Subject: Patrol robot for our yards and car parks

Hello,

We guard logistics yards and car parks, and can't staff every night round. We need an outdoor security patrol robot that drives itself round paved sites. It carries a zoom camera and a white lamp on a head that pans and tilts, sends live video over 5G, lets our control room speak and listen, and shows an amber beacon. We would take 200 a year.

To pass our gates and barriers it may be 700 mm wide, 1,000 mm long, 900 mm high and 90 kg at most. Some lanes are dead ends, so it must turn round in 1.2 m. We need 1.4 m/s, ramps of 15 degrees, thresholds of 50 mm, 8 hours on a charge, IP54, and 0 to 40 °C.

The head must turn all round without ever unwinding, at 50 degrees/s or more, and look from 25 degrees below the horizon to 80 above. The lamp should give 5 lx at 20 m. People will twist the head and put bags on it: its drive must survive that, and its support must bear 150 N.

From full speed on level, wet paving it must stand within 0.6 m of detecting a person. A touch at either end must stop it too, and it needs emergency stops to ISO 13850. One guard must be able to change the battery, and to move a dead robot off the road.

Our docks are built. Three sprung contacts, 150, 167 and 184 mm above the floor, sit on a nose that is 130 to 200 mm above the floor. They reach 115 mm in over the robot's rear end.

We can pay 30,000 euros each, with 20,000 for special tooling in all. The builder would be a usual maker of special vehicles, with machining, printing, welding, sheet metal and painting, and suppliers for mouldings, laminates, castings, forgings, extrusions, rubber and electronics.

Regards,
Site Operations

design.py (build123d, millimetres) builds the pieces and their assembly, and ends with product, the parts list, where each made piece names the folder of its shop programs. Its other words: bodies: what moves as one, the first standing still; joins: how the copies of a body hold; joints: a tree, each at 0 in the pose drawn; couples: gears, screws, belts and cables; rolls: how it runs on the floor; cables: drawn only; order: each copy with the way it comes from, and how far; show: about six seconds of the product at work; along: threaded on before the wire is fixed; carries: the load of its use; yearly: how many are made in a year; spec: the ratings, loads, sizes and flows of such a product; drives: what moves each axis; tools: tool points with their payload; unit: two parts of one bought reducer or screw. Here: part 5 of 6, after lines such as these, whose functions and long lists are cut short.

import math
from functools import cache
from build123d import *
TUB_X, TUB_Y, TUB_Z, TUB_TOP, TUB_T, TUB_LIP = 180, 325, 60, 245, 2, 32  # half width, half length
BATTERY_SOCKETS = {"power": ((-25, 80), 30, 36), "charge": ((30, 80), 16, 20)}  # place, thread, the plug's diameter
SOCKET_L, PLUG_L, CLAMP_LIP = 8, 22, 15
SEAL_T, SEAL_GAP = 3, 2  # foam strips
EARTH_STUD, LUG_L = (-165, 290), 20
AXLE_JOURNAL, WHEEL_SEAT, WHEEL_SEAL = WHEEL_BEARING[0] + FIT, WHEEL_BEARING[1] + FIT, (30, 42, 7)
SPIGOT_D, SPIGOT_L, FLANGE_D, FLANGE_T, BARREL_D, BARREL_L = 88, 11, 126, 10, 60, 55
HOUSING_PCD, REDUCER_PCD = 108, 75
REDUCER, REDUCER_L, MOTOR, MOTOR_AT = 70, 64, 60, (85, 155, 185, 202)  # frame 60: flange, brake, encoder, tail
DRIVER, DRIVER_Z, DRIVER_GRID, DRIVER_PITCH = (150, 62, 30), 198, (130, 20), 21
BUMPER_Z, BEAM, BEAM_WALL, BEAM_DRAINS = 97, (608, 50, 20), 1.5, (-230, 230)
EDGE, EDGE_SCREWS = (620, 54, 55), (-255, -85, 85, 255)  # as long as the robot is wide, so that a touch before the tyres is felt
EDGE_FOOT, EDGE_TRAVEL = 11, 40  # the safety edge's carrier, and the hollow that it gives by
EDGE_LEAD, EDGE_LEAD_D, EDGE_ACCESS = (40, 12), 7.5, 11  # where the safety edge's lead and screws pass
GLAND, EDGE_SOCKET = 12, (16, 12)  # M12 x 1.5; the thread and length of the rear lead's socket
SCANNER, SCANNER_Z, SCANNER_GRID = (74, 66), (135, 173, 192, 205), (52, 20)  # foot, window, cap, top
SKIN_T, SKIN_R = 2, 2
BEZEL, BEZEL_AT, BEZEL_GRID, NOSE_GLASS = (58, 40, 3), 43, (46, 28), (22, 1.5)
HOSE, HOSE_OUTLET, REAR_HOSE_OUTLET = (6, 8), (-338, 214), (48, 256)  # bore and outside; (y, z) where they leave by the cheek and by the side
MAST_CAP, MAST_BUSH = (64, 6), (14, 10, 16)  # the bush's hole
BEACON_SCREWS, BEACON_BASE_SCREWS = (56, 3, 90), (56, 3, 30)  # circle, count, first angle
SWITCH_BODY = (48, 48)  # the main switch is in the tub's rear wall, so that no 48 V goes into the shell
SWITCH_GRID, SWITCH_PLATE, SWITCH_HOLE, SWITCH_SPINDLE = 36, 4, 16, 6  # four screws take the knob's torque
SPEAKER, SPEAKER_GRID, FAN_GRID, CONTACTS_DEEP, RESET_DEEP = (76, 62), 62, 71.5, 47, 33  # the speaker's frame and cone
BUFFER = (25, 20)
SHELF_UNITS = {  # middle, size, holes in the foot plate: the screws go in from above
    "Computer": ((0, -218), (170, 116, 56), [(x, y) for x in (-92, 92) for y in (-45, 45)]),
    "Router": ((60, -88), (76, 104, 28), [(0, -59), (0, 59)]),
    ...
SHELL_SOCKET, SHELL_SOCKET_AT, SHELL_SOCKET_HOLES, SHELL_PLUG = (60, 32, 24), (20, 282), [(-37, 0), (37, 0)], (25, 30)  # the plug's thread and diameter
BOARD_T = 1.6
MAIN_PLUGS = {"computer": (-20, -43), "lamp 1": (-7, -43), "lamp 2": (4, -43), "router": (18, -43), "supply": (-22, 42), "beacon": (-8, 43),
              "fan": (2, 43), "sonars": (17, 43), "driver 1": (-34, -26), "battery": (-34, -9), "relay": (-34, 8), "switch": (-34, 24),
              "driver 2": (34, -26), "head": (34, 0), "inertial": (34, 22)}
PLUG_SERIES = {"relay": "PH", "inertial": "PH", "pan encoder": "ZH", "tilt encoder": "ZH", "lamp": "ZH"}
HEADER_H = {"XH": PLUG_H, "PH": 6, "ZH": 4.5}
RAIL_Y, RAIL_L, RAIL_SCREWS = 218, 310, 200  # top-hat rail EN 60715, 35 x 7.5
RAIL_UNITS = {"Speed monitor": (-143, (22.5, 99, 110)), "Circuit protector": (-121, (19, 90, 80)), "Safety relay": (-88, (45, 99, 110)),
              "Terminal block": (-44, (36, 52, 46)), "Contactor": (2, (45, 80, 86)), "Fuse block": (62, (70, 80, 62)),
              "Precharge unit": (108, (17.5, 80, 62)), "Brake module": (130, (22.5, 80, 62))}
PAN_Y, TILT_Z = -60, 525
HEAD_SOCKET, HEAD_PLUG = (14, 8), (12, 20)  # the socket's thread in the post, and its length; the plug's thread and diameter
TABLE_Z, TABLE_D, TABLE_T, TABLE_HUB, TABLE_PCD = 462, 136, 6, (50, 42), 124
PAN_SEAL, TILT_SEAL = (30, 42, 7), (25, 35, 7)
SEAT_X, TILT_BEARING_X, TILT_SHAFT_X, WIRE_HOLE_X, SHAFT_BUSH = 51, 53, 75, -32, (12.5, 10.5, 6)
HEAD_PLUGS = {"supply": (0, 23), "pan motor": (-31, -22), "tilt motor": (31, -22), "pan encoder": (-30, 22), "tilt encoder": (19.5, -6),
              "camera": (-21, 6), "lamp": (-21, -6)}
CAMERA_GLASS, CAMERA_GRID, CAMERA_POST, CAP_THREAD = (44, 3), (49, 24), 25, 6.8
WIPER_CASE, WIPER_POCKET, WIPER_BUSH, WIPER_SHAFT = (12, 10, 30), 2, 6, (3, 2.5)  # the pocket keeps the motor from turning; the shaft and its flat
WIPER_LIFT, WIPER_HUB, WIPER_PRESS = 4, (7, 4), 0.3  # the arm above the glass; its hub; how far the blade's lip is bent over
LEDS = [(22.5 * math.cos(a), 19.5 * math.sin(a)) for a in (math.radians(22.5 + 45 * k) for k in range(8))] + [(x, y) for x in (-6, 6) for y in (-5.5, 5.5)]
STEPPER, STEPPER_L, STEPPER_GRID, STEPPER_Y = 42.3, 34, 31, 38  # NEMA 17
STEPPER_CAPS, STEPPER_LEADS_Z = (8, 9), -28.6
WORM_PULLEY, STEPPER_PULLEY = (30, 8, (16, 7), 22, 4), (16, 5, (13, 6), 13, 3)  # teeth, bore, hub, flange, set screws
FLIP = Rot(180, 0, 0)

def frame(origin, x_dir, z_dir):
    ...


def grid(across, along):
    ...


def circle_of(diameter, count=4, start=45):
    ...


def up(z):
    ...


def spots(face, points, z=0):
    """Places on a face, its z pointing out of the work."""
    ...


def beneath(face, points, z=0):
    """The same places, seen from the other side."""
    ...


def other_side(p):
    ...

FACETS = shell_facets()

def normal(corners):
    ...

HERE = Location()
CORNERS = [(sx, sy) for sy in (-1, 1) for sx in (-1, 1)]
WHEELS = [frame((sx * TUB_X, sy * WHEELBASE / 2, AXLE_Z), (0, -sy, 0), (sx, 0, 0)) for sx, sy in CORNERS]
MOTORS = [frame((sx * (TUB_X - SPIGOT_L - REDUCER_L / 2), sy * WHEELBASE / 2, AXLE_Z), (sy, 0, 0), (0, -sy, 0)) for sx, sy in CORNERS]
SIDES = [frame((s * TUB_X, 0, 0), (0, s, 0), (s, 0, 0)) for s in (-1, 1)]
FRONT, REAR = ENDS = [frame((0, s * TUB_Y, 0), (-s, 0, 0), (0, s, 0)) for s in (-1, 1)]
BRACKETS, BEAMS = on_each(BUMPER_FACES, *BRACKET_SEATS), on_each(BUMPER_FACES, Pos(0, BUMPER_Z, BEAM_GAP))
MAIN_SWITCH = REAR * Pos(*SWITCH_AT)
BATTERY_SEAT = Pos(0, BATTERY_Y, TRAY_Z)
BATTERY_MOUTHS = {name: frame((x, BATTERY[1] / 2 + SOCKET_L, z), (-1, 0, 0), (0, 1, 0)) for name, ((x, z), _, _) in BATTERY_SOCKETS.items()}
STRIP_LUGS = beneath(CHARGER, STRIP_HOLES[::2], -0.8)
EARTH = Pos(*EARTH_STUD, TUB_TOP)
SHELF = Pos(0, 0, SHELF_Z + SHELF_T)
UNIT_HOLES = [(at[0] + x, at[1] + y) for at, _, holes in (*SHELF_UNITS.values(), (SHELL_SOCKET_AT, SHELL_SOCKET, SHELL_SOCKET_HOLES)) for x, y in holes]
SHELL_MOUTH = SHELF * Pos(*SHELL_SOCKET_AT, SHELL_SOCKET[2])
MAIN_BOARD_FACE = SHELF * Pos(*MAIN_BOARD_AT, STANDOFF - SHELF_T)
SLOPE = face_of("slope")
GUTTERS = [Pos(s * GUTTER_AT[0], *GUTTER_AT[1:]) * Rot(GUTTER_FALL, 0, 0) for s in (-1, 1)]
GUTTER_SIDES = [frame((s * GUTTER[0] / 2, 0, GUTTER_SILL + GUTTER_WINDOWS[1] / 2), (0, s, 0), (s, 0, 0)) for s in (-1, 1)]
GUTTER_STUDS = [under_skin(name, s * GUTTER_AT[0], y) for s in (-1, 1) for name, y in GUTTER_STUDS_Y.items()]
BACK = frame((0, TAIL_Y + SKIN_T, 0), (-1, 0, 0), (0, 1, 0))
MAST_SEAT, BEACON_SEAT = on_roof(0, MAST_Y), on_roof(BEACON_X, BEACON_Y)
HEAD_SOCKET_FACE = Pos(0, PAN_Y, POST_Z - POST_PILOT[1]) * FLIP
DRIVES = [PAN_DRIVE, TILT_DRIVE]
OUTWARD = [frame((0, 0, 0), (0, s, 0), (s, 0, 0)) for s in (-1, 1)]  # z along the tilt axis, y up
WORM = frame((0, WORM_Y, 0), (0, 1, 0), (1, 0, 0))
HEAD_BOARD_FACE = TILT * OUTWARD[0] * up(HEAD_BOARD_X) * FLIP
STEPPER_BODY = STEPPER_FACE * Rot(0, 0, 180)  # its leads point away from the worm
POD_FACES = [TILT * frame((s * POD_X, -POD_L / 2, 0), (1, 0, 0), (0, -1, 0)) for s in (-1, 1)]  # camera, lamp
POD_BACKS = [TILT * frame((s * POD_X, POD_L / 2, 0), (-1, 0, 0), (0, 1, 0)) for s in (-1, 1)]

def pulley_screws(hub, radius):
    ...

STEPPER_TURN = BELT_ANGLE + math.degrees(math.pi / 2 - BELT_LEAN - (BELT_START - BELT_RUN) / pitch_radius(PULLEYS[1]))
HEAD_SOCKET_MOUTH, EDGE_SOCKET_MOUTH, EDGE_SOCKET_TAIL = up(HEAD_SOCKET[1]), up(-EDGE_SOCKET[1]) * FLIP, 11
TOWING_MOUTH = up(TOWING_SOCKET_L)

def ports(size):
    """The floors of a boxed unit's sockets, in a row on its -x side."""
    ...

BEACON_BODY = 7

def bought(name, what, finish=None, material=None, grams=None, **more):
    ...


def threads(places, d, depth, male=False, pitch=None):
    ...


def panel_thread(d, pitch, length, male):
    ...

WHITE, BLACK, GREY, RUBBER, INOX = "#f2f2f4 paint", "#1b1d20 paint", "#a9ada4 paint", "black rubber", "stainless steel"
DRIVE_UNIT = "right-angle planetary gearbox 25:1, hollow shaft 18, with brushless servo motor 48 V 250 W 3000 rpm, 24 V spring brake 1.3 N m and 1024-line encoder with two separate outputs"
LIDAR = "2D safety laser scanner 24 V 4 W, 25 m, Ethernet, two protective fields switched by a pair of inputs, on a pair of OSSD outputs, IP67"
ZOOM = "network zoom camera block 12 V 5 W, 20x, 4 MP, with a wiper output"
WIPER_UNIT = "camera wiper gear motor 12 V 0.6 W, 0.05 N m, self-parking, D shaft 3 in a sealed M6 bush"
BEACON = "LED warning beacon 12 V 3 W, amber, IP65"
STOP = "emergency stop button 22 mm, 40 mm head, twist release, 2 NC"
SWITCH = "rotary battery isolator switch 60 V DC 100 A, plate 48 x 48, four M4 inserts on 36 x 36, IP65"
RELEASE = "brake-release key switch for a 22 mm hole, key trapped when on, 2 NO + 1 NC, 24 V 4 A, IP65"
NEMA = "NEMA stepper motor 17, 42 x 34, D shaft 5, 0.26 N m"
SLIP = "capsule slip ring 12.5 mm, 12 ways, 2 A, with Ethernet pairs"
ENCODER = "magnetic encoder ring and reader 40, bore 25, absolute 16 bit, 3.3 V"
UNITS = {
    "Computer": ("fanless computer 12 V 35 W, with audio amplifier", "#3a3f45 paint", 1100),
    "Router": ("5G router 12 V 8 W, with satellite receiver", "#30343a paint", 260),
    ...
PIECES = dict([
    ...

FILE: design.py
    bought("Tolerance ring", "tolerance ring 35 x 8 for a shaft groove, slip torque 8 N m", INOX, "stainless spring steel 301", 2, flexible=True),
    *[bought(f"{use} bearing {ring}", f"BEARING {size}") for use, size in (("Wheel", 6204), ("Head", 6805), ("Worm", 698)) for ring in ("inner", "outer")],
    bought("Housing O-ring", "ORING 91x2"), bought("Neck O-ring", "ORING 130x1.5"), bought("Pod O-ring", "ORING 23x1"),
    *[bought(name, "rotary shaft seal {} x {} x {}, type {}, nbr".format(*size, kind), RUBBER, "rubber", 9)
      for name, size, kind in (("Wheel seal", WHEEL_SEAL, "AS"), ("Pan seal", PAN_SEAL, "A"), ("Tilt seal", TILT_SEAL, "A"))],
    bought("Hub V-ring", "V-ring axial lip seal VA-40, nbr", RUBBER, "rubber NBR", 6),
    *[bought(name, what, "blackened spring steel", "spring steel", grams, flexible=True) for name, what, grams in (
        ("Wheel circlip", "bore circlip DIN 472 47 x 1.75, groove 49.5 x 1.85", 6.5),
        ("Shaft circlip", "shaft circlip DIN 471 25 x 1.2, groove 23.9 x 1.3", 1.8), ("Clutch circlip", "shaft circlip DIN 471 35 x 1.5, groove 33 x 1.6", 4.1))],
    bought("Axle key", "parallel key DIN6885 A 6 x 6 x 25, steel C45", "bright steel", "steel C45", 6.7),
    bought("Wheel key", "parallel key DIN6885 A 4 x 4 x 16, steel C45", "bright steel", "steel C45", 1.9),
    bought("Tyre", "ribbed pneumatic tyre 10 x 4.50-5, 254 x 110, 100 kg", "#202226 rubber", "rubber", 1400),
    bought("Inner tube", "butyl inner tube 10 x 4.50-5, short straight valve", RUBBER, "rubber", 180),
    bought("Rim band", "rubber rim band for a 5 inch split rim, 68 wide", RUBBER, "rubber", 30),
    bought("Reducer", DRIVE_UNIT, "aluminium", "aluminium", 1250, threads=threads(spots(HERE, circle_of(REDUCER_PCD), -SPIGOT_L), 6, 14)),
    bought("Reducer output", DRIVE_UNIT, "ground steel", "steel", 200), bought("Motor stator", DRIVE_UNIT, BLACK, "laminated steel", 720),
    bought("Motor rotor", DRIVE_UNIT, "ground steel", "steel", 330), bought("Motor brake", DRIVE_UNIT, "#55595e paint", "steel", 330),
    bought("Motor encoder", DRIVE_UNIT, "black plastic", "PA6", 60),
    bought("Motor driver", "dual servo driver 48 V, 2 x 10 A, 20 A peak, CAN, two-channel safe torque off, direction inhibits", "#24507c paint", "aluminium", 380,
           threads=threads(spots(HERE, grid(*DRIVER_GRID)), 4, 8)),
    bought("Safety edge", "safety edge bumper 54 x 55 x 620 on an aluminium carrier, trips after 5, overtravel 35, 8k2, IP65", "#1d1f22 rubber", "rubber EPDM", 800,
           threads=threads([Pos(x, 0) * FLIP for x in EDGE_SCREWS], 5, EDGE_FOOT)),
    bought("Scanner", LIDAR, "#e4e4e2 paint", "aluminium", 300, threads=threads(beneath(Pos(0, sum(SCANNER_Z[:2]) / 2), grid(*SCANNER_GRID)), 4, 9)),
    bought("Scanner window", LIDAR, "#14142a plastic", "PC", 60), bought("Scanner cap", LIDAR, "#f4f4f4 paint", "aluminium", 60),
    bought("Scanner grommet", "rubber grommet for an 18 mm hole, 18 x 14, 2 mm panel", RUBBER, "rubber", 2, flexible=True),
    bought("Edge lead sleeve", "silicone cable sleeve 5 x 8, 24 long", RUBBER, "silicone", 1),
    *[bought(name, "rubber cable bush for a {} mm hole, bore {}, {} long".format(*size), RUBBER, "rubber EPDM", 1)
      for name, size in (("Mast bush", MAST_BUSH), ("Shaft bush", SHAFT_BUSH))],
    *[bought(name, f"ring cable lug M{d}, 2.5 mm2, tinned", "tin", "copper", 1.5) for name, d in (("Earth lug", 5), ("Strip lug", 4))],
    # Fifteen cells of 0.75 kg, a case of 1.4 kg, and 1.45 kg of bars, board, sockets and handle
    bought("Battery", "lithium iron phosphate battery 48 V 32 Ah, 40 A, 80 A peak, aluminium case with handle, protection board, fuse and thermistor", "#2f5f9a paint", "aluminium", 14100,
           threads=[thread for name, (_, d, _) in BATTERY_SOCKETS.items() for thread in threads([BATTERY_MOUTHS[name]], d, SOCKET_L, pitch=1)]),
    *[bought(name, what, "black plastic", "PA6", grams, threads=panel_thread(d, 1, 6, True)) for name, what, d, grams in (
        ("Battery plug", "angled circular plug, 2 poles of 100 A and 2 signal pins", BATTERY_SOCKETS["power"][1], 45),
        ("Charge plug", "angled circular plug, 3 poles, 16 A", BATTERY_SOCKETS["charge"][1], 12),
        ("Edge plug", "compact angled sensor plug, M12 coupling, 4 pins, 30 V, 2 A", HEAD_PLUG[0], 10),
        ("Towing cap", "screw cap for an M12 socket, with seal, IP67", HEAD_PLUG[0], 3),
        ("Head plug", "circular cable plug M12 A, 12 pins, straight, shielded, 30 V, 1.5 A", HEAD_PLUG[0], 25),
        ("Shell plug", "circular hybrid plug, 30 pins of 3 A and 3 coaxial", SHELL_PLUG[0], 40))],
    bought("Shell socket", "circular hybrid socket in a surface housing, 30 pins of 3 A and 3 coaxial", "grey plastic", "PA6", 60,
           threads=threads([up(SHELL_SOCKET[2])], SHELL_PLUG[0], SOCKET_L, pitch=1)),
    *[bought(name, what, "nickel", "brass", grams, threads=panel_thread(d, pitch, long, True) + threads([mouth], HEAD_PLUG[0], 7, pitch=1))
      for name, what, (d, long), pitch, mouth, grams in (
          ("Head socket", "circular socket M12 A, 12 pins, 30 V, 1.5 A, screw-in M14 x 1, IP67", HEAD_SOCKET, 1, HEAD_SOCKET_MOUTH, 10),
          ("Edge socket", "circular bulkhead socket M12 A, 4 pins, 4 A, M16 x 1.5, potted lead, IP67", EDGE_SOCKET, 1.5, EDGE_SOCKET_MOUTH, 20),
          ("Towing socket", "circular panel socket M12 A, 4 pins, 4 A, M16 x 1.5, front mount, IP67", EDGE_SOCKET, 1.5, TOWING_MOUTH, 20))],
    *[bought(f"{use} socket nut", "thin panel nut M16x1.5, hexagon 19, 2.8 thick, brass", "nickel", "brass", 2.8, threads=panel_thread(EDGE_SOCKET[0], 1.5, 2.8, False))
      for use in ("Edge", "Towing")],
    *[bought(f"{use} socket seal", "flat sealing washer 16 x 20 x 1.2, EPDM", RUBBER, "rubber EPDM", 0.2) for use in ("Edge", "Towing")],
    bought("Drain valve", "snap-in rubber drain valve for a 10 mm hole, 2 mm panel, IP54", RUBBER, "rubber EPDM", 1, flexible=True),
    *[bought(f"Drain hose {side}", "EPDM hose 6 x 8, 200 long", RUBBER, "rubber EPDM", 5, tube=HOSE[1]) for side in ("right", "left")],
    *[bought(f"Rear hose {side}", "EPDM hose 6 x 8, 220 long", RUBBER, "rubber EPDM", 6, tube=HOSE[1]) for side in ("right", "left")],
    bought("Breather", "screw-in pressure equalising vent M6, PTFE membrane, with sealing ring, IP67", "black plastic", "PA6", 1, threads=panel_thread(6, 1, TABLE_T, True)),
    # Twelve LEDs give 450 lm; behind these lenses, about 3000 cd, or 7 lx at 20 m
    bought("Lamp lens", "collimator lens for a 2835 LED, 10 x 6.8, 20 degree beam, in a self-adhesive holder", "clear", "acrylic", 0.5),
    bought("Rubber mount", "rubber buffer mount 25 x 20 M6, stud 18 mm and tapped hole", RUBBER, "rubber", 28,
           threads=threads([HERE], 6, 18, True) + threads([up(BUFFER[1])], 6, 7)),
    *[bought(name, what, finish, "aluminium", grams) for name, (what, finish, grams) in UNITS.items()],
    bought("Rail", "top-hat rail EN 60715 35 x 7.5, 310 long", "zinc steel", "steel", 102),
    bought("Safety relay", "configurable two-channel safety relay 24 V 4 W, 20 inputs with OSSD and safety edge inputs, eight safe outputs of 2 A and four for signals, clip for a 35 mm rail",
           "yellow plastic", "PA6", 300),
    bought("Speed monitor", "two-channel safe speed, direction and standstill monitor 24 V 2.5 W, four encoder inputs, clip for a 35 mm rail", "yellow plastic", "PA6", 150),
    bought("Circuit protector", "electronic fuses 24 V, three current-limiting channels of 4, 1 and 2 A, clip for a 35 mm rail", "grey plastic", "PA6", 80),
    bought("Brake module", "brake economiser 24 V, four coils of 0.5 A, holds at half voltage, diode-coupled release input, clip for a 35 mm rail", "grey plastic", "PA6", 90),
    bought("Terminal block", "terminal block 3 x 16 mm2, 76 A, clip for a 35 mm rail", "grey plastic", "PA6", 100),
    bought("Contactor", "DC contactor 60 V 63 A with mirror contact, coil 24 V 3 W, clip for a 35 mm rail", "#d8d8d0 plastic", "PA6", 380),
    bought("Fuse block", "fuse holder, 3 poles and a minus bar, with slow fuses 40, 5 and 5 A, clip for a 35 mm rail", "#e6e6e0 plastic", "PA6", 220),
    bought("Precharge unit", "precharge relay 60 V with a 22 ohm 25 W resistor, coil 24 V 0.5 W, clip for a 35 mm rail", "grey plastic", "PA6", 80),
    bought("Nose glass", "glass dome 22 x 1.5, tinted", "#0c0d10 glass", "glass", 3),
    bought("Nose camera", "wide-angle eyeball network camera 12 V 2 W, 120 x 70 degrees", "black plastic", "aluminium", 60,
           threads=threads(spots(HERE, grid(*BEZEL_GRID)), 3, 7)),
    bought("Slot lamp", "LED bar lamp 12 V 3 W with tinted lens, IP67", "#34363a plastic", "PC", 30),
    bought("Vent mesh", "self-adhesive water-repellent filter mesh 18 x 181, IP54", "#505258 plastic", "PET", 1),
    bought("Satellite antenna", "active satellite patch antenna 35 x 35, 3.3 V, self-adhesive", "#c9b79a plastic", "ceramic", 35),
    bought("Beacon", BEACON, "black plastic", "ABS", 90, threads=threads(beneath(HERE, circle_of(*BEACON_SCREWS)), 4, BEACON_BODY)),
    bought("Beacon lens", BEACON, "#d9661a plastic", "PC", 45),
    # Stop buttons, main switch and brake release come with a panel seal behind the collar or plate, which is left undrawn
    bought("Stop button", STOP, "yellow plastic", "PA6", 14, threads=threads([up(-0.5)], 22, 12.5, True, 1.5)),
    bought("Stop button nut", STOP, "grey plastic", "PA6", 4, threads=threads([up(-SKIN_T)], 22, 6, False, 1.5)),
    bought("Stop button head", STOP, "red plastic", "PA6", 14), bought("Stop button contacts", STOP, "grey plastic", "PA6", 28),
    bought("Main switch", SWITCH, "grey plastic", "PA6", 14), bought("Main switch knob", SWITCH, "black plastic", "PA6", 5),
    bought("Main switch contacts", SWITCH, "grey plastic", "PA6", 160, threads=threads(spots(HERE, grid(SWITCH_GRID, SWITCH_GRID), -TUB_T), 4, 12)),
    bought("Brake release", RELEASE, "black plastic", "PA6", 36, threads=threads([up(-0.5)], 22, 12.5, True, 1.5)),
    bought("Brake release nut", RELEASE, "grey plastic", "PA6", 4, threads=threads([up(-SKIN_T)], 22, 6, False, 1.5)),
    bought("Brake release contacts", RELEASE, "grey plastic", "PA6", 28),
    # The reset button's cap is drawn as part of its body
    bought("Reset button", "stainless push button 16 mm, momentary, 1 NO, 3 A, IP65", INOX, "stainless steel 304", 16, threads=panel_thread(16, 1, 15, True)),
    bought("Reset nut", "panel nut M16 x 1", "nickel", "brass", 2.4, threads=panel_thread(16, 1, 3, False)),
    bought("Reset seal", "flat sealing washer 16 x 18 x 1.2, EPDM", RUBBER, "rubber EPDM", 0.1),
    bought("Radio antenna", "5G puck antenna 48 mm, M12 stud, IP67", "black plastic", "ASA", 50, threads=panel_thread(12, 1, 14, True)),
    bought("Antenna nut", "panel nut M12 x 1", "nickel", "brass", 3, threads=panel_thread(12, 1, 4, False)),
    bought("Ultrasonic sensor", "ultrasonic range sensor M18, 12 V 0.3 W, RS-485, IP67", "black plastic", "PBT", 25, threads=panel_thread(18, 1, 28, True)),
    bought("Sensor nut", "panel nut M18 x 1", "black plastic", "PA6", 2, threads=panel_thread(18, 1, 4, False)),
    bought("Antenna seal", "flat sealing washer 12 x 30 x 1.2, EPDM", RUBBER, "rubber EPDM", 0.7),
    bought("Sensor seal", "flat sealing washer 18 x 24 x 1.2, EPDM", RUBBER, "rubber EPDM", 0.3),
    bought("Speaker", "weatherproof intercom speaker 76 mm, 8 ohm 10 W, with microphone", "black plastic", "ABS", 190, threads=threads(spots(HERE, grid(SPEAKER_GRID, SPEAKER_GRID)), 4, 6)),
    bought("Fan", "axial fan 80 x 80 x 25, 12 V 2 W, 64 m3/h, with M4 inserts", "black plastic", "PBT", 80, threads=threads(spots(HERE, grid(FAN_GRID, FAN_GRID)), 4, 25)),
    bought("Fan hood", "louvred filter cover for an 80 mm fan, IP54", "#d8d8d8 plastic", "ABS", 45),
    bought("Slip ring", SLIP, "black plastic", "PA6", 12), bought("Slip ring rotor", SLIP, "grey plastic", "PA6", 3),
    bought("Encoder ring", ENCODER, "blackened steel", "steel", 28), bought("Encoder reader", ENCODER, "black plastic", "PA6", 6),
    bought("Stepper", NEMA, "aluminium", "die-cast aluminium", 53, threads=threads(spots(HERE, grid(STEPPER_GRID, STEPPER_GRID)), 3, 4.5)),
    bought("Stepper stator", NEMA, BLACK, "laminated steel", 163), bought("Stepper shaft", NEMA, "ground steel", "stainless steel 303", 4),
    bought("Stepper leads", NEMA, "red plastic", "copper wire in pvc", 0.2),
    *[bought(name, f"timing pulley GT2, {teeth} teeth, 6 mm belt, bore {bore}", "aluminium", "aluminium 6061", grams,
             threads=threads(pulley_screws(hub, hub[0] / 2), screw, (hub[0] - bore) / 2))
      for name, (teeth, bore, hub, _, screw), grams in (("Worm pulley", WORM_PULLEY, 8.4), ("Stepper pulley", STEPPER_PULLEY, 3.3))],
    bought("Belt", "timing belt round-tooth 2 mm, 6 wide, endless, 130 long, 65 teeth", RUBBER, "rubber", 1, flexible=True),
    bought("Pod plug", "rubber sealing plug 25 mm, flat head 30", RUBBER, "rubber EPDM", 3),
    bought("Camera glass", "glass window 44 x 3, coated", "clear", "glass", 11),
    bought("Wiper motor", WIPER_UNIT, "nickel", "brass", 14, threads=threads([up(WIPER_LIFT - 0.5)], WIPER_BUSH, 6, True, 0.5)),
    bought("Wiper shaft", WIPER_UNIT, INOX, "stainless steel 303", 1.6),
    bought("Wiper nut", "thin panel nut M6x0.5, hexagon 8, 2 thick, stainless", INOX, "stainless steel 304", 0.4, threads=panel_thread(WIPER_BUSH, 0.5, 2, False)),
    bought("Wiper seal", "flat sealing washer 6 x 8 x 1.2, EPDM", RUBBER, "rubber EPDM", 0.1),
    bought("Wiper arm", "camera wiper arm, reach 42, push-on hub for a D shaft 3", "black plastic", "PA6-GF30", 0.5),
    bought("Wiper blade", "EPDM wiper blade, 32 long", RUBBER, "rubber EPDM", 0.3),
    bought("Camera standoff", "male-female hexagon standoff M3 x 25 + 6, 5.5 across flats, brass", "brass", "brass", 5.5,
           threads=threads([up(-0.75)], 3, 5.25, True) + threads([up(CAMERA_POST)], 3, 6)),
    bought("Zoom camera", ZOOM, "black plastic", "aluminium", 210), bought("Zoom lens", ZOOM, "#3f5a52 glass", "glass", 8),
    bought("Visor spacer", "round spacer M3 x 4, bore 3.2, outside 6, nylon", "black plastic", "PA6", 0.1),
])


def some(name, count, first=1):
    return [f"{name}-{n}" for n in range(first, first + count)]


def of(k, *names):
    """The copies that belong to the k-th of several like units; a name may come with its count in each."""
    counted = [name if isinstance(name, tuple) else (name, 1) for name in names]
    return [copy for name, count in counted for copy in some(name, count, k * count + 1)]


def one(*names):
    return of(0, *names)


def joined(copies, to, how):
    return [[copy, to, how] for copy in copies]


def way(place, direction=(0, 0, 1)):
    return [round(v, 5) for v in (place * Pos(direction)).position - place.position]


def step(copies, place=HERE, travel=60, direction=(0, 0, 1)):
    """These copies come in along a direction of that place."""
    return {"put": [copies] if isinstance(copies, str) else copies, "from": way(place, direction), "travel": travel}


def under(copies, place=HERE, travel=60):
    return step(copies, place, travel, (0, 0, -1))


def route(copies, place, *moves):
    """These copies leave their place by straight moves in that place's coordinates."""
    return {"put": copies, "path": [way(place, move) for move in moves]}


def group(name, first, *steps):
    return {"group": name, "steps": [{"put": [first]}, *steps]}


def hinge(name, on, place, moves=None, **more):
    return {"name": name, "type": "hinge", "on": on, "moves": moves or name, "at": tuple(place.position), "axis": way(place), **more}


WHEEL_NAMES = ["front right wheel", "front left wheel", "rear right wheel", "rear left wheel"]  # as the robot sees them
AXES = ["pan", "tilt"]
LEFTWARD, RIGHTWARD = OUTWARD
BODIES = {
    "chassis": one("Tub"),
    **{name: of(k, "Axle", ("Wheel bearing inner", 2), ("Axle key", 2), "Hub", "Hub V-ring", "Hub washer", "Hub nut", ("Rim half", 2), "Rim band", "Tyre",
                "Inner tube", ("Rim bolt", 6), ("Rim nut", 6), ("Wheel screw", 4), "Reducer output") for k, name in enumerate(WHEEL_NAMES)},
    **{f"{name} rotor": of(k, "Motor rotor") for k, name in enumerate(WHEEL_NAMES)},
    # The slip ring's rotor is carried round by its leads, which are tied to the housing
    "head": one("Turntable", "Pan seal", ("Head bearing outer", 4), "Slip ring rotor", ("Encoder reader", 2), ("Reader screw", 4),
                ("Worm block", 2), ("Pan block screw", 2), ("Tilt block screw", 2), ("Worm bearing outer", 4), ("Motor plate", 2), ("Plate screw", 4),
                ("Stepper", 2), ("Stepper stator", 2), ("Stepper leads", 2), ("Stepper screw", 8), ("Belt", 2), "Housing right", "Housing left", "Housing gasket",
                ("Housing dowel", 2), ("Dowel shim", 2), ("Seam shim", 2), ("Seam screw", 2), ("Turntable screw", 4), "Head board", ("Head board screw", 4), ("Tilt seal", 2),
                "Neck O-ring", "Breather", "Pan block dowel", "Tilt block dowel", "Board carrier", ("Carrier insert", 6), ("Carrier screw", 2),
                ("Worm shim", 4), ("Worm disc spring", 4)),
    "pods": of(1, ("Head bearing inner", 2), "Encoder ring", "Clutch hub", "Tolerance ring", "Worm wheel", "Clutch circlip", "Wheel key",
               "Wheel set screw") + some("Shaft circlip", 2, 2) + one(
        "Tilt shaft", "Shaft bush", "Stop pin", ("Pod tube", 2), ("Pod screw", 8), ("Pod plug", 2), ("Pod gasket", 4), "Camera front", "Lamp front", ("Pod cap", 2), ("Pod end screw", 17),
        "Camera glass", "Lamp window", "Lamp board", ("Lamp board screw", 2), ("Camera standoff", 4), "Zoom camera", "Zoom lens", ("Camera screw", 4),
        ("Visor spacer", 4), ("Visor", 2), ("Visor screw", 4), ("Pod O-ring", 2), ("Lamp lens", len(LEDS)), ("Pod dowel", 4), "Wiper motor", "Wiper seal", "Wiper nut"),
    "wiper": one("Wiper shaft", "Wiper arm", "Wiper blade"),
    **{f"{name} worm": of(k, "Worm", ("Worm bearing inner", 2), "Worm pulley", ("Worm pulley screw", 2)) for k, name in enumerate(AXES)},
    **{f"{name} motor": of(k, "Stepper shaft", "Stepper pulley", ("Stepper pulley screw", 2)) for k, name in enumerate(AXES)},
}

# Welds: MAG on the steel tub and bumpers, TIG outside corners on the aluminium shell, dressed flush before coating.
# Those of the tub, its pads, the shell and the mast run all round, and are tight.
SHELL_SEAMS = [("Side panel", "Nose panel-1"), ("Side panel", "Tail panel-1"), ("Cheek", "Nose panel-1"), ("Wing", "Nose panel-1"),
               ("Wing", "Tail panel-1"), ("Tower side", "Tower panel-1"), ("Tower side", "Tail panel-1")]
SIDE_PANELS, HOSES = one("Side panel right", "Side panel left"), one("Drain hose left", "Drain hose right")
REAR_HOSES = one("Rear hose left", "Rear hose right")
JOINS = [
    *joined(one("Front wall", "Rear wall", ("Axle pad", 4), "Battery tray"), "Tub-1", "weld"),
    *joined(one("Battery clamp", ("Battery guide", 2)), "Battery tray-1", "weld"),
    *[join for k, wall in enumerate(one("Front wall", "Rear wall")) for join in joined(of(k, ("Bumper pad", 2)), wall, "weld")],
    *[join for k in range(2) for join in joined(of(k, ("Bumper bracket", 2)), *of(k, "Bumper beam"), "weld")],
    *[join for side, middle in SHELL_SEAMS for join in joined(SIDE_PANELS if side == "Side panel" else some(side, 2), middle, "weld")],
    *[join for k in range(2) for join in joined([SIDE_PANELS[k], *of(k, "Tower side")], *of(k, "Wing"), "weld")],
    *joined(one("Nose panel", "Tail panel"), "Tower panel-1", "weld"), ["Mast-1", "Mast foot-1", "weld"],
    *joined(one("Hatch frame", "Scanner niche"), "Nose panel-1", "weld"), ["Roof brace-1", "Tower panel-1", "weld"],
    ["Battery pad-1", "Battery clamp-1", "glue"], ["Nose seal-1", "Front wall-1", "glue"], ["Tail seal-1", "Rear wall-1", "glue"],
    ["Mast bush-1", "Mast foot-1", "press"], ["Shaft bush-1", "Tilt shaft-1", "press"],
    *[join for k in range(2) for join in joined(of(k, "Edge lead sleeve", ("Beam plug", 2)), *of(k, "Bumper beam"), "press")],
    *joined(one(("Skirt nut", 8), ("Lip nut", 10), "Earth stud"), "Tub-1", "press"), *joined(some("Tray nut", 2), "Battery tray-1", "press"),
    *joined(some("Hatch nut", 4), "Rear wall-1", "press"), *joined(some("Hatch nut", 8, 5), "Tail panel-1", "press"),
    *joined(one("Battery gasket", ("Hatch shim", 4), ("Bumper shim", 4)), "Rear wall-1", "glue"), *joined(some("Strip sleeve", 6), "Charge block-1", "press"),
    *joined(some("Charge block nut", 4), "Rear hatch-1", "press"), ["Stop pin-1", "Pod tube-1", "press"],
    *joined(one(("Board standoff", 4), ("Rail nut", 2), ("Unit nut", len(UNIT_HOLES))), "Shelf-1", "press"), *joined(some("Pedestal nut", 4), "Pedestal-1", "press"),
    *joined(some("Lamp stud", 4), "Nose panel-1", "press"), *joined(some("Gutter stud", 4), "Nose panel-1", "weld"), *joined(some("Gutter tape", 2), "Nose panel-1", "glue"),
    *[join for k, hose in enumerate(HOSES) for join in (*joined([*of(k, ("Vent mesh", 2)), hose], *of(k, "Vent gutter"), "glue"), [hose, *of(1 - k, "Cheek"), "press"])],
    *[join for k, hose in enumerate(REAR_HOSES) for join in ([hose, *of(k, "Vent gutter"), "glue"], [hose, SIDE_PANELS[1 - k], "press"])],
    *joined(some("Pod dowel", 4), "Tilt shaft-1", "press"), ["Wiper arm-1", "Wiper shaft-1", "press"], ["Wiper blade-1", "Wiper arm-1", "glue"],
    *joined(some("Lamp lens", len(LEDS)), "Lamp board-1", "glue"), *joined(some("Carrier insert", 6), "Board carrier-1", "press"),
    ["Cable boot-1", "Nose panel-1", "glue"], *joined(some("Skirt seal", 2), "Tub-1", "glue"), *joined(one("Mast", "Satellite antenna"), "Mast cap-1", "glue"),
    *joined(one(*RAIL_UNITS), "Rail-1", "clamp"),
    ["Nose glass-1", "Front hatch-1", "glue"], ["Camera glass-1", "Camera front-1", "glue"], ["Lamp window-1", "Lamp front-1", "glue"],
    *[join for k in range(4) for join in joined(of(k, ("Wheel bearing inner", 2), ("Axle key", 2)), *of(k, "Axle"), "press")],
    *[[*of(k, *pair), "press"] for k in range(4) for pair in (("Wheel seal", "Bearing housing"), ("Hub V-ring", "Hub"))],
    *[join for k in range(4) for join in joined(of(k, ("Rim half", 2)), *of(k, "Tyre"), "press")],
    *joined(one(("Head bearing outer", 2), "Pan seal"), "Turntable-1", "press"),
    *[[*of(k, "Wheel key"), shaft, "press"] for k, shaft in enumerate(one("Pan post", "Tilt shaft"))],
    *[[*of(k, "Encoder ring"), shaft, "glue"] for k, shaft in enumerate(one("Pan post", "Tilt shaft"))],
    *[join for k, half in enumerate(one("Housing left", "Housing right")) for join in joined(of(k + 2, "Head bearing outer") + of(k, "Tilt seal"), half, "press")],
    *joined(one(("Housing dowel", 2), "Tilt block dowel"), "Housing right-1", "press"), ["Pan block dowel-1", "Turntable-1", "press"],
    # These circlips snap into grooves 0.55 deep, and grip their floors; they are drawn as fitted
    ["Shaft circlip-1", "Pan post-1", "snap"], *joined(some("Shaft circlip", 2, 2), "Tilt shaft-1", "snap"),
    *[join for k in range(2) for join in joined(of(k, "Clutch hub", "Worm wheel"), *of(k, "Tolerance ring"), "press")],
    *[join for k in range(2) for join in joined(of(k, ("Worm bearing inner", 2)), *of(k, "Worm"), "press")],
    *[[*of(k, "Pod plug", "Pod tube"), "press"] for k in range(2)],
]


def off_facet(name, *facets):
    """The two copies of a side piece come in square to these facets."""
    out = sum((normal(FACETS[facet]) for facet in facets), Vector()).normalized()
    return [step(of(k, name), direction=tuple(direction)) for k, direction in enumerate((out, other_side(out)))]


def bearing(use, k):
    return of(k, f"{use} bearing inner", f"{use} bearing outer")


def axle_unit(k):
    wheel, cartridge = WHEELS[k], f"axle {k + 1}"
    return [
        group(cartridge, *of(k, "Axle"), under(bearing("Wheel", 2 * k), wheel, 90), step(bearing("Wheel", 2 * k + 1), wheel, 90)),
        group(f"axle unit {k + 1}", *of(k, "Bearing housing"), under(f"@{cartridge}", wheel, 130), under(of(k, "Wheel circlip"), wheel, 80),
              step(of(k, "Wheel seal"), wheel, 70), under(of(k, "Housing O-ring"), wheel, 80),
              step(of(2 * k, "Axle key"), wheel, 15, (1, 0, 0)), route(of(2 * k + 1, "Axle key"), wheel, (4, 0, 0), (0, 0, 60))),
        step(f"@axle unit {k + 1}", wheel, 90), step(of(k, ("Housing screw", 4)), wheel, 25),
        {"put": of(k, "Reducer", "Reducer output", "Motor stator", "Motor rotor", "Motor brake", "Motor encoder"), "path": [[v * -64 for v in way(wheel)], [0, 0, 200]]},
        step(of(k, ("Bonded seal", 4)), wheel, 10), step(of(k, ("Reducer screw", 4)), wheel, 40),
    ]


def wheel_steps(k):
    wheel, inner, outer = WHEELS[k], 2 * k, 2 * k + 1
    return [group(f"wheel {k + 1}", *of(outer, "Rim half"), under(of(k, "Tyre"), wheel, 120),
                  *[{"put": of(k, name), "in_place": "threaded"} for name in ("Rim band", "Inner tube")],  # folded in through the open bead
                  under(of(inner, "Rim half"), wheel, 90), step(of(k, ("Rim bolt", 6)), wheel, 20), under(of(k, ("Rim nut", 6)), wheel, 15)),
            group(f"hub {k + 1}", *of(k, "Hub"), under(of(k, "Hub V-ring"), wheel, 25)),
            step(f"@hub {k + 1}", wheel, 70), step(of(k, "Hub washer"), wheel, 30), step(of(k, "Hub nut"), wheel, 30),
            step(f"@wheel {k + 1}", wheel, 120), step(of(k, ("Wheel screw", 4)), wheel, 20)]


def worm_drive(k):
    name, worm = AXES[k], DRIVES[k] * WORM
    return [
        group(f"{name} worm", *of(k, "Worm"), under(bearing("Worm", 2 * k), worm, 15), step(bearing("Worm", 2 * k + 1), worm, 35)),
        group(f"{name} drive", *of(k, "Worm block"),
              *[step(of(2 * k + n, piece), worm) for piece, n in (("Worm shim", 0), ("Worm disc spring", 0), ("Worm disc spring", 1), ("Worm shim", 1))],
              step(f"@{name} worm", worm), step(of(k, "Motor plate"), worm, 30), step(of(k, ("Plate screw", 2)), worm, 15),
              under(of(k, "Stepper", "Stepper stator", "Stepper leads", "Stepper shaft"), worm, 40), step(of(k, ("Stepper screw", 4)), worm, 15),
              step(of(k, "Worm pulley", "Stepper pulley"), worm, 25),
              *[step(of(2 * k + n, f"{pulley} pulley screw"), worm * Rot(0, 0, angle - 90 * n), 8, (1, 0, 0))
                for pulley, angle in (("Worm", 0), ("Stepper", STEPPER_TURN)) for n in range(2)],
              {"put": of(k, "Belt"), "in_place": "wound"}),  # endless: it goes on together with both pulleys, with the stepper slid in
    ]


def clutch(k):
    drive = DRIVES[k]
    return group(f"{AXES[k]} wheel", *of(k, "Clutch hub"), step(of(k, "Tolerance ring"), drive, 25), step(of(k, "Worm wheel"), drive, 25),
                 step(of(k, "Clutch circlip"), drive, 15))


def worm_wheel(k):
    drive = DRIVES[k]
    return [step(of(k, "Encoder ring"), drive, 130), step(of(k, "Wheel key"), drive, 10, (1, 0, 0)), step(f"@{AXES[k]} wheel", drive, 130),
            step(of(k, "Wheel set screw"), drive, 15, (-1, 0, 0))]


def pod_steps(k):
    face, back, outward = POD_FACES[k], POD_BACKS[k], OUTWARD[k]
    return [step(of(k, "Pod O-ring"), outward, 10), step(["@camera tube", "Pod tube-2"][k], outward, 20),
            step(of(k, ("Pod screw", 4)), outward, 90), step(of(k, "Pod plug"), outward, 15),
            step(of(k, "Pod gasket"), face, 10), step(["@camera front", "@lamp front"][k], face, 20), step(of(k, ("Pod end screw", 4)) + ["Pod end screw-17"][k:], face, 20),
            step(of(k + 2, "Pod gasket"), back, 10), step(["@camera", "Pod cap-2"][k], back, 140), step(of(k + 2, ("Pod end screw", 4)), back, 20),
            step(of(k, ("Visor spacer", 2)), travel=10), step(of(k, "Visor"), face, 170), step(of(k, ("Visor screw", 2)), travel=15)]


# The battery goes in, and comes out again, through its own hatch, which takes the rear bumper with it
BATTERY_ORDER = [
    step("Battery gasket-1", REAR, 10), step(one(("Hatch shim", 4), ("Bumper shim", 4)), REAR, 10),
    step("Battery-1", REAR, 620), step(some("Battery screw", 2), travel=15), step(one("Battery plug", "Charge plug"), REAR),
    group("charge block", "Charge block-1", under(some("Strip sleeve", 6), REAR, 15), step(some("Charge strip", 3), REAR, 10), step(some("Strip screw", 6), REAR, 25),
          *[under(some(name, count), REAR, 15) for name, count in (("Strip washer", 6), ("Strip lug", 3), ("Strip nut", 6))]),
    group("rear hatch", "Rear hatch-1", under(some("Charge block nut", 4), REAR, 10), step("Charge gasket-1", REAR, 10), step("@charge block", REAR, 30),
          step(some("Charge block screw", 4), REAR, 25), step("Edge socket seal-1", REAR, 10), step("Edge socket-1", REAR, 20),
          under("Edge socket nut-1", REAR, 15), under("Edge plug-1", REAR, 15), step("@bumper 2", REAR, 30), under(some("Keeper screw", 4), REAR, 15)),
    step("@rear hatch", REAR, 60), step(some("Rear hatch screw", 4) + some("Bumper screw", 4, 5), REAR, 25),
]
CHASSIS_ORDER = [
    {"put": ["Tub-1"]},
    *[under(of(k, "Axle pad"), wheel, 20) for k, wheel in enumerate(WHEELS)],
    group("tray", "Battery tray-1", under(some("Tray nut", 2), travel=10), step(one("Battery clamp", ("Battery guide", 2)))), step("@tray", travel=200),
    *[group(wall.lower(), f"{wall}-1", under(of(k, ("Bumper pad", 2)), ENDS[k], 20)) for k, wall in enumerate(("Front wall", "Rear wall"))],
    step("@front wall", FRONT), step("@rear wall", REAR),
    *[under(of(k, ("Skirt nut", 4)), side, 45) for k, side in enumerate(SIDES)],
    *[route(of(k, ("Lip nut", 5)), side, (0, -10, 0), (0, 0, -30)) for k, side in enumerate(SIDES)], under(some("Hatch nut", 4), REAR, 8),
    under("Earth stud-1", travel=15), step("Earth lug-1", travel=15), step("Earth nut-1", travel=15),
    *[step(of(k, "Skirt seal"), side, 10) for k, side in enumerate(SIDES)], under(some("Drain valve", 2), travel=10),
    step(one("Main switch", "Main switch knob"), REAR), route(["Main switch contacts-1"], REAR, (0, 0, -15), (40, 0, 0), (0, 120, 0)), step(some("Main switch screw", 4), REAR, 20),
    step("Edge gland-1", FRONT, 15), under("Gland nut-1", FRONT, 15),
    step("Nose seal-1", FRONT, 10), step("Tail seal-1", REAR, 10), route(["Battery pad-1"], HERE, (0, 0, -2), (0, 25, 0)),
    step("Scanner grommet-1", FRONT, 10), step("Scanner gasket-1", FRONT, 10),
    step(one("Scanner", "Scanner window", "Scanner cap"), FRONT), under(some("Scanner screw", 4), FRONT, 15),
    *[move for k in range(4) for move in axle_unit(k)],
    *[move for k, side in enumerate(SIDES) for move in (
        {"put": of(k, "Motor driver"), "path": [[v * -60 for v in way(side)], [0, 0, 120]]}, step(of(k, ("Driver washer", 4)), side, 10),
        step(of(k, ("Driver screw", 4)), side, 15))],
    *[group(f"bumper {k + 1}", *of(k, "Bumper beam"), under(of(k, ("Bumper bracket", 2)), end, 20), step(of(k, "Edge lead sleeve"), end, 50),
            *[step(of(2 * k + n, "Beam plug"), end * side, 20) for n, side in enumerate(OUTWARD)],
            step(of(k, "Safety edge"), end, 20), under(of(k, ("Edge screw", 4)), end, 35)) for k, end in enumerate(ENDS)],
    step("@bumper 1", FRONT, 80), step(some("Bumper screw", 4), FRONT, 25),
    group("shelf", "Shelf-1", under(one(("Board standoff", 4), ("Rail nut", 2), ("Unit nut", len(UNIT_HOLES))), travel=15),
          step("Rail-1"), step(some("Rail screw", 2), travel=15), *[step(one(name), travel=RAIL_L + 20, direction=(1, 0, 0)) for name in RAIL_UNITS],
          step(one(*SHELF_UNITS, "Shell socket")), step(some("Unit screw", len(UNIT_HOLES)), travel=15),
          step("Main board-1"), step(some("Main board screw", 4), travel=15)),
    step(some("Rubber mount", 4), travel=30), step("@shelf", travel=80), step(some("Shelf screw", 4), travel=15),
    group("pedestal", "Pedestal-1", under(some("Pedestal nut", 4), travel=10)), step("@pedestal", travel=150), step(some("Pedestal screw", 6), travel=15),
]
SHELL_ORDER = [
    group("mast", "Mast foot-1", step("Mast-1")), group("mast cap", "Mast cap-1", under("Satellite antenna-1", travel=25)),
    group("beacon", "Beacon base-1", step("Beacon seal-1", travel=10), step(one("Beacon", "Beacon lens")), under(some("Beacon screw", 3), travel=30)),
    *[group(f"gutter {k + 1}", *of(k, "Vent gutter"), *[step(of(2 * k + n, "Vent mesh"), gutter * side, 10) for n, side in enumerate(GUTTER_SIDES)])
      for k, gutter in enumerate(GUTTERS)],

    group("shell", "Nose panel-1", under("Hatch frame-1", SLOPE, 15), step("Scanner niche-1", REAR, 50),
          step("Side panel right-1", RIGHTWARD), step("Side panel left-1", LEFTWARD), *off_facet("Cheek", "cheek"),
          step(some("Wing", 2)), step("Tower panel-1"), under("Roof brace-1", MAST_SEAT, 15), *off_facet("Tower side", "flank", "wing"),
          step("Tail panel-1", BACK), under(some("Hatch nut", 8, 5), BACK, 10), step(some("Lamp stud", 4), FRONT, 15), under(some("Gutter stud", 4), travel=15),
          under(some("Lamp gasket", 2), FRONT, 70), under(some("Slot lamp", 2), FRONT, 70), under(some("Lamp nut", 4), FRONT, 70),
          under(some("Gutter tape", 2)), *[under(f"@gutter {k + 1}", gutter) for k, gutter in enumerate(GUTTERS)],
          *[step(of(k, name), stud, 15) for k, stud in enumerate(GUTTER_STUDS) for name in ("Gutter washer", "Gutter nut")],
          {"put": HOSES + REAR_HOSES, "in_place": "threaded"},
          step(one("Mast gasket", "Beacon gasket"), MAST_SEAT, 10), step(one(("Mast shim", 4), ("Beacon shim", 3)), MAST_SEAT, 10),
          step("@mast", MAST_SEAT), under(one(("Mast screw", 4), "Mast bush"), MAST_SEAT, 20), step("@mast cap", travel=30),
          under("Beacon gland-1", BEACON_SEAT, 15), step("Gland nut-2", BEACON_SEAT, 15), step("@beacon"), under(some("Beacon base screw", 3), BEACON_SEAT, 15),
          step(one(("Stop button", 2), ("Stop button head", 2)), BACK), step("Brake release-1", BACK),
          step(one(("Antenna seal", 2), ("Sensor seal", 4), "Reset seal", "Towing socket seal"), BACK, 10),
          step(one(("Radio antenna", 2), ("Ultrasonic sensor", 4), "Reset button", "Towing socket"), BACK), step("Towing cap-1", BACK, 15),
          under(one(("Stop button nut", 2), "Brake release nut", "Reset nut", "Towing socket nut", ("Antenna nut", 2), ("Sensor nut", 4)), BACK, 35),
          under(one(("Stop button contacts", 2), "Brake release contacts", "Speaker gasket"), BACK, 15),
          under("Speaker-1", BACK, 20), step(some("Speaker screw", 4), BACK, 25)),
    # The shell comes down ahead of the nose seal, and is pushed back against it
    route(["@shell"], HERE, (0, SEAL_GAP - SEAL_T - 0.2, 0), (0, 0, 300)),
    # The head's mounts clamp the deck first; then the spacers slide up behind the skirts
    step(some("Rubber mount", 4, 5), travel=30), under(some("Skirt spacer", 8), travel=20),
    *[step(of(k, (name, 4)), side, 20) for k, side in enumerate(SIDES) for name in ("Skirt washer", "Skirt screw")],
    route(["Shell plug-1"], HERE, (0, 0, 30), (0, 80, 0)),
    group("front hatch", "Front hatch-1", under("Nose camera-1", SLOPE, 20), step("Camera bezel-1", SLOPE, 20), step("Nose glass-1", SLOPE, 20),
          step(some("Bezel screw", 4), SLOPE, 15), step(of(2, "Stop button", "Stop button head"), SLOPE),
          under(of(2, "Stop button nut"), SLOPE, 35), under(of(2, "Stop button contacts"), SLOPE, 15)),
    step("Front gasket-1", SLOPE, 20), step(some("Hatch shim", 12, 13), SLOPE, 10), step("@front hatch", SLOPE, 50), step(some("Front hatch screw", 12), SLOPE, 15),
    group("service hatch", "Service hatch-1", under("Fan-1", BACK, 20), step("Fan hood-1", BACK), step(some("Fan screw", 4), BACK, 25)),
    step("Rear gasket-1", BACK, 10), step(some("Hatch shim", 8, 5), BACK, 10), step("@service hatch", BACK), step(some("Service hatch screw", 8), BACK, 15),
]
HEAD_ORDER = [
    *worm_drive(0), *worm_drive(1), clutch(0), clutch(1),
    group("turntable", "Turntable-1", under(bearing("Head", 0), travel=25), step(bearing("Head", 1), travel=20),
          under(one("Pan seal", "Breather"), travel=15), step("Neck O-ring-1", travel=10)),
    group("tilt shaft", "Tilt shaft-1", step(some("Pod dowel", 2), RIGHTWARD, 15), step(some("Pod dowel", 2, 3), LEFTWARD, 15),
          step("Shaft circlip-3", RIGHTWARD, 30), *worm_wheel(1), step("Shaft bush-1", travel=10)),
    group("right half", "Housing right-1", step(one(("Housing dowel", 2)), LEFTWARD, 15), step(bearing("Head", 3), LEFTWARD, 70),
          step("Encoder reader-2", LEFTWARD, 70), step(of(1, ("Reader screw", 2)), LEFTWARD, 70), step("@tilt shaft", LEFTWARD, 90),
          {"put": ["@tilt drive"], "path": [[0, -4.7, 0], [-90, 0, 0]]}, step("Tilt block dowel-1", RIGHTWARD, 30), step(some("Tilt block screw", 2), RIGHTWARD, 25),
          step("Housing gasket-1", LEFTWARD, 90), step(one(("Dowel shim", 2), ("Seam shim", 2)), LEFTWARD, 10)),
    group("left half", "Housing left-1", step(bearing("Head", 2), RIGHTWARD, 70)),
    group("head board", "Board carrier-1", step(some("Carrier insert", 4), RIGHTWARD, 10), under(some("Carrier insert", 2, 5), travel=10),
          step("Head board-1", RIGHTWARD, 15), step(some("Head board screw", 4), RIGHTWARD, 15)),
    group("camera tube", "Pod tube-1", step("Stop pin-1", RIGHTWARD, 15)),
    group("wiper arm", "Wiper arm-1", under("Wiper blade-1", FRONT, 10)),
    group("camera front", "Camera front-1", step("Camera glass-1", FRONT, 10), under(one("Wiper motor", "Wiper shaft"), FRONT, 25),
          step("Wiper seal-1", FRONT, 15), step("Wiper nut-1", FRONT, 15), step("@wiper arm", FRONT, 15)),
    group("lamp front", "Lamp front-1", under("Lamp board-1", FRONT, 10), under(some("Lamp board screw", 2), FRONT, 15),
          step(some("Lamp lens", len(LEDS)), FRONT, 15), step("Lamp window-1", FRONT, 10)),
    group("camera", "Pod cap-1", step(some("Camera standoff", 4), FRONT, 15), step(one("Zoom camera", "Zoom lens"), FRONT, 20), step(some("Camera screw", 4), FRONT, 15)),
    group("head", "Pan post-1", step("@turntable", travel=90), step("Shaft circlip-1", travel=50), step("Encoder reader-1"), step(some("Reader screw", 2), travel=15),
          *worm_wheel(0), step(one("Slip ring", "Slip ring rotor"), travel=30), step(some("Slip ring screw", 2), travel=15),
          under("Head socket-1", travel=15), step("@pan drive", REAR, 70), under("Pan block dowel-1", travel=15), under(some("Pan block screw", 2), travel=15),
          step("@right half", RIGHTWARD, 170), step("@head board", LEFTWARD, 50), under(some("Carrier screw", 2), travel=15), step("Shaft circlip-2", LEFTWARD, 30),
          # All seven plugs go on here, in the open; the left half carries no wire
          step("@left half", LEFTWARD, 90), step(some("Seam screw", 2), LEFTWARD, 85), under(some("Turntable screw", 4), travel=20),
          *[step(of(k, "Tilt seal"), side, 20) for k, side in enumerate(OUTWARD)],
          under("Head base-1", travel=70), under(some("Post screw", 4), travel=20), *pod_steps(0), *pod_steps(1),
          under("Head plug-1", travel=15)),  # drawn up through the deck on its slack, before the head is set down
    step("Cable boot-1", travel=30), step("@head", travel=60), step(some("Head screw", 4), travel=15),
]


def cable(d, finish, start, *between, body="chassis"):
    """Straight runs with round corners. The two ends are (terminal, length of the first run); a name changes the body."""
    *between, end = between
    corners, bodies = [], []
    for point in (start[0].position, (start[0] * up(start[1])).position, *between, (end[0] * up(end[1])).position, end[0].position):
        if isinstance(point, str):
            body = point
        else:
            corners.append(Vector(point))
            bodies.append(body)
    runs = [b - a for a, b in zip(corners, corners[1:])]
    halves = [0, *(math.tan(math.radians(a.get_angle(b)) / 2) for a, b in zip(runs, runs[1:])), 0]
    room = [run.length / (a + b + 1e-9) for run, a, b in zip(runs, halves, halves[1:])]
    cuts = [0, *(half * min(5 * d, 0.95 * a, 0.95 * b) for half, a, b in zip(halves[1:], room, room[1:])), 0]
    through = []
    for k, run in enumerate(runs):
        along = run.normalized()
        through += [[bodies[k], tuple(corners[k] + along * cuts[k]), tuple(along)], [bodies[k + 1], tuple(corners[k + 1] - along * cuts[k + 1]), tuple(along)]]
    return {"d": d, "finish": finish, "through": through}


def facing(point, direction):
    return Plane(point, z_dir=direction).location


def port(name, k, run):
    at, size, _ = SHELF_UNITS[name]
    return SHELF * Pos(*at) * ports(size)[k], run


def terminal(name, x, side, run):
    """On the front (-1) or rear (1) shoulder of a unit on the rail."""
    at, size = RAIL_UNITS[name]
    return SHELF * Pos(at + x, RAIL_Y + side * 0.39 * size[1], 4 + 0.6 * size[2]), run


def main_plug(name, run):
    return MAIN_BOARD_FACE * Pos(*MAIN_PLUGS[name], BOARD_T + HEADER_H[PLUG_SERIES.get(name, "XH")]), run


def head_plug(name, run):
    return HEAD_BOARD_FACE * Pos(*HEAD_PLUGS[name], BOARD_T + HEADER_H[PLUG_SERIES.get(name, "PH")]), run


def driver_plug(sx, y, rising, run):
    return facing((sx * (TUB_X - TUB_T - DRIVER[2] - 3.6), y, DRIVER_Z + 8 + 6 * rising), (0, 0, rising)), run


def behind(at, depth, run):
    """The back of a fitting in the tail panel."""
    return BACK * Pos(*at, -depth) * FLIP, run


def contact(at, x, run):
    """The underside of a button's or switch's contact block."""
    return BACK * Pos(*at) * frame((x, -19, 8 - CONTACTS_DEEP), (1, 0, 0), (0, -1, 0)), run


def battery(name, x, run):
    """The top of an angled plug on the battery."""
    radius = BATTERY_SOCKETS[name][2] / 2 - 1
    return BATTERY_SEAT * BATTERY_MOUTHS[name] * frame((-x, math.sqrt(radius**2 - x**2), PLUG_L - 6), (1, 0, 0), (0, 1, 0)), run


def main_switch(x, run):
    return MAIN_SWITCH * frame((-x, SWITCH_BODY[1] / 2, 10 - CONTACTS_DEEP), (1, 0, 0), (0, 1, 0)), run


def head_lead(k):
    """One of four leads at the back of the plug under the head, and its way through the slack loop."""
    x, y = circle_of(9)[k]
    z = 338 - 5 * k
    start = HEAD_SOCKET_FACE * HEAD_SOCKET_MOUTH * Pos(x, -y, 2 * PLUG_L)
    return (start, start.position.Z - z), (20, PAN_Y - 62, z), (72, PAN_Y - 62, z), (72, PAN_Y + 52, z)


def shell_plug(k):
    """One of ten leads at the back of the shell's plug."""
    return SHELL_MOUTH * Pos(*circle_of(18, 10, 144)[-k], PLUG_L), 40


def shell_socket(side, y, z, run):
    return SHELF * Pos(*SHELL_SOCKET_AT) * facing((side * SHELL_SOCKET[0] / 2, y, z), (side, 0, 0)), run


def edge_lead(k, run):
    return BEAMS[k] * Pos(*EDGE_LEAD, BEAM[2]) * FLIP, run


def motor_socket(k, z, run, side=1):
    """On the outboard (1) or inboard (-1) half of a socket."""
    return facing((MOTORS[k] * up(z)).position + Vector(side * CORNERS[k][0] * 5, 0, MOTOR / 2 + 4), (0, 0, 1)), run


def motor_lead(k, z, rank, top):
    """The start of a brake's or an encoder's cable to the rail: it runs back above the motors, and rises beside the shelf."""
    start, run = motor_socket(k, z, 34 - 5 * rank, -1)
    x, _, low = (start * up(run)).position
    return (start, run), *[(x, 129 + 5 * rank, level) for level in (low, top)]


def stepper_leads(k, run):
    return DRIVES[k] * STEPPER_BODY * frame((0, 2 - STEPPER / 2, STEPPER_LEADS_Z), (1, 0, 0), (0, -1, 0)), run


RED, ORANGE, BLUE, YELLOW, PALE = (f"{colour} plastic" for colour in ("red", "orange", "blue", "yellow", "grey"))
# Cables are drawn as jackets from terminal to terminal; their cores, small plugs, lugs and ties are left undrawn
# Supply rails
#   48 V, 40 A, 80 A peak: battery > main switch > fuse 40 A > contactor > terminal block > two dual drivers (10 mm2, then 2 x 4 mm2).
#       Each driver feeds two wheel motors (10 A, 20 A peak; 6.1 A each from the bus at rated power), and reads their encoders.
#       The precharge unit lies across the contactor, and fills the drivers' capacitors at 2.3 A for a second before it closes.
#       The minus pole goes to the terminal block, and from there to the drivers, the fuse block's minus bar and one stud on the tub.
#       The dock's outer strips feed the battery's charge input, which its protection board keeps dead until the middle strip feels the dock.
#   24 V, 6 A: fuse 5 A > converter > circuit protector, whose channels limit their current, so that a short on one leaves the rail up.
#       4 A: safety relay (0.2 A), speed monitor (0.1 A), scanner (0.17 A), and what the relay switches.
#       1 A: head board with lamp and camera (0.5 A). 2 A, behind the relay's output: the head's motors (two steppers of 1.3 A, 1.2 A from the rail).
#       The twelve ways of head plug (1.5 A each) and slip ring: 1 for the board, 2 for the motors, 3 for the return, 2 CAN, 4 Ethernet.
#       All eight safe outputs of the relay are taken: contactor (0.13 A), precharge unit, torque-off channels A and B of both drivers,
#       the brake module's left and right feed (0.7 A each to lift, then a quarter of it), the head's motors, and the scanner's field switch.
#       So are its four signal outputs: the drivers' forward and reverse inhibits, the main board's stop input, and the inverse channel of the field switch.
#   12 V, 10 A: fuse 5 A > converter > computer, and the main board: router, switch, beacon, slot lamps, fan, sonars, inertial unit.
#       The switch feeds the nose camera over its Ethernet cable; the computer drives the speaker and hears its microphone; the zoom camera drives the wiper.
# Energy: 48 V x 32 Ah, less the tenth that is kept back, is 1380 Wh.
#   12 V loads take 61 W. 24 V loads take 45 W, with the brakes held at 8.4 W, and the steppers on for a third of the time, since the worms lock.
#   Through the converters that is 118 W; the drivers idle at 8, turns and slopes take 7, and rolling 22 at 1 m/s or 36 at 1.6 m/s: 8.9 or 8.2 hours.
# Stop circuit: every input has two channels, or is a monitored 8k2 loop
#   Each of the three buttons (2 NC) opens all safe outputs: contactor, torque, brakes and the head's motors go dead, until the reset button is pressed.
#       The relay reads the contactor's mirror contact, and refuses a reset if it has welded.
#   The scanner's protective field and each edge open both torque-off channels and both brake feeds.
#       The field is 0.8 m long, and 0.4 m while the speed monitor reads less than 0.8 m/s.
#   The speed monitor reads the second output of all four encoders. On too much speed, on travel toward a tripped end, or if a wheel still turns
#       0.5 s after a stop, it trips the relay like a button. Once it sees standstill the torque comes back, and the robot may creep away.
# Towing: the key switch feeds the brake module's release input, past relay and drivers, and its NC contact keeps the contactor off.
#   The feed runs out to the towing socket and back through the sprung grip that is plugged in there, so the brakes lift only while it is squeezed.
#   Through diodes the grip takes the robot's own 24 V or, if that is dead, 24 V and 1.4 A from a hand pack that plugs into it.
#   The socket's three cores (feed, return and minus) go to the key switch, and on with that switch's lead through the shell's plug to the brake module.
# Data: CAN joins computer, main board, drivers, battery, inertial unit and head board; RS-485 the sonars; Ethernet computer, router, scanner and cameras.
CABLES = [
    # 48 V
    cable(7, RED, battery("power", 8, 62), main_switch(-16, 30)),
    cable(7, RED, main_switch(-2, 146), terminal("Fuse block", 24, 1, 43)),
    cable(7, RUBBER, battery("power", -8, 50), (-52, 305, 280), (-52, 300, 336), terminal("Terminal block", -8, 1, 36)),
    cable(7, RED, terminal("Fuse block", -20, -1, 48), terminal("Contactor", -8, -1, 34)),
    cable(7, RED, terminal("Contactor", 8, 1, 50), terminal("Terminal block", 8, 1, 74)),
    cable(3, RED, terminal("Fuse block", 28, -1, 14), terminal("Precharge unit", 4, -1, 14)),
    cable(3, RED, terminal("Precharge unit", -4, 1, 56), terminal("Contactor", 16, 1, 42)),
    cable(3, "green plastic", (EARTH * frame((LUG_L - 8, 0, 2.5), (0, 1, 0), (1, 0, 0)), 30), (-124, 290, 320), (-44, 274, 320), (-44, 262, 326),
          terminal("Terminal block", 0, 1, 26)),
    cable(7, ORANGE, terminal("Terminal block", -10, -1, 30), (-64, 152, 326), (-138, 152, 326), (-138, 152, 236), driver_plug(-1, 42, 1, 24)),
    cable(7, ORANGE, terminal("Terminal block", 8, -1, 42), (-24, 152, 340), (138, 152, 340), (138, 152, 236), driver_plug(1, 42, 1, 24)),
    *[cable(6, ORANGE, motor_socket(k, MOTOR_AT[1] - 14, 14), driver_plug(sx, 63 * sy, -1, 14)) for k, (sx, sy) in enumerate(CORNERS)],
    *[cable(5, "green plastic", motor_socket(k, MOTOR_AT[2] + 8, 12), driver_plug(sx, 21 * sy, -1, 12)) for k, (sx, sy) in enumerate(CORNERS)],
    *[cable(4, "green plastic", *motor_lead(k, MOTOR_AT[2] + 8, 1 + k // 2, top), *over, terminal("Speed monitor", x, -1, 30))
      for k, top, over, x in ((0, 366, [], -8), (2, 360, [], -3), (1, 376, [(-110, 134, 376)], 2.5), (3, 376, [(-106, 139, 376)], 8))],
    *[cable(3, RUBBER, *motor_lead(k, sum(MOTOR_AT[1:3]) / 2, 3 * (k // 2), top), *over, terminal("Brake module", x, -1, 41))
      for k, top, over, x in ((0, 322, [(-20, 129, 322), (10, 129, 348), (96, 129, 348)], 0), (2, 352, [(90, 144, 352)], -4.5),
                              (1, 330, [(156, 129, 330), (156, 160, 330)], 9), (3, 350, [], 4.5))],
    cable(4, RUBBER, terminal("Terminal block", 15, 1, 96), terminal("Fuse block", -8, 1, 86)),
    cable(5, RUBBER, terminal("Fuse block", 8, -1, 20), (70, 140, 329), (8, 110, 322), (8, 77, 318), port("Converter 24 V", 2, 19)),
    cable(5, RUBBER, terminal("Fuse block", -8, -1, 20), (50, 158, 329), (8, 149, 320), port("Converter 12 V", 2, 19)),
    # The battery hatch's leads lie in loops above the battery, long enough to set the hatch down and unplug it
    *[cable(3, finish, (lug * frame((LUG_L - 8, 0, 2.5), (0, 1, 0), (1, 0, 0)), 20 + 4 * k), (4 - 4 * k, 316, lug.position.Z + 10), (4 - 4 * k, 316, 218),
            (4 - 4 * k, 230 - 4 * k, 218), (26 + 4 * k, 230 - 4 * k, 205), battery("charge", 4 * k - 4, 36))
      for k, (lug, finish) in enumerate(zip(STRIP_LUGS, (RUBBER, BLUE, RED)))],
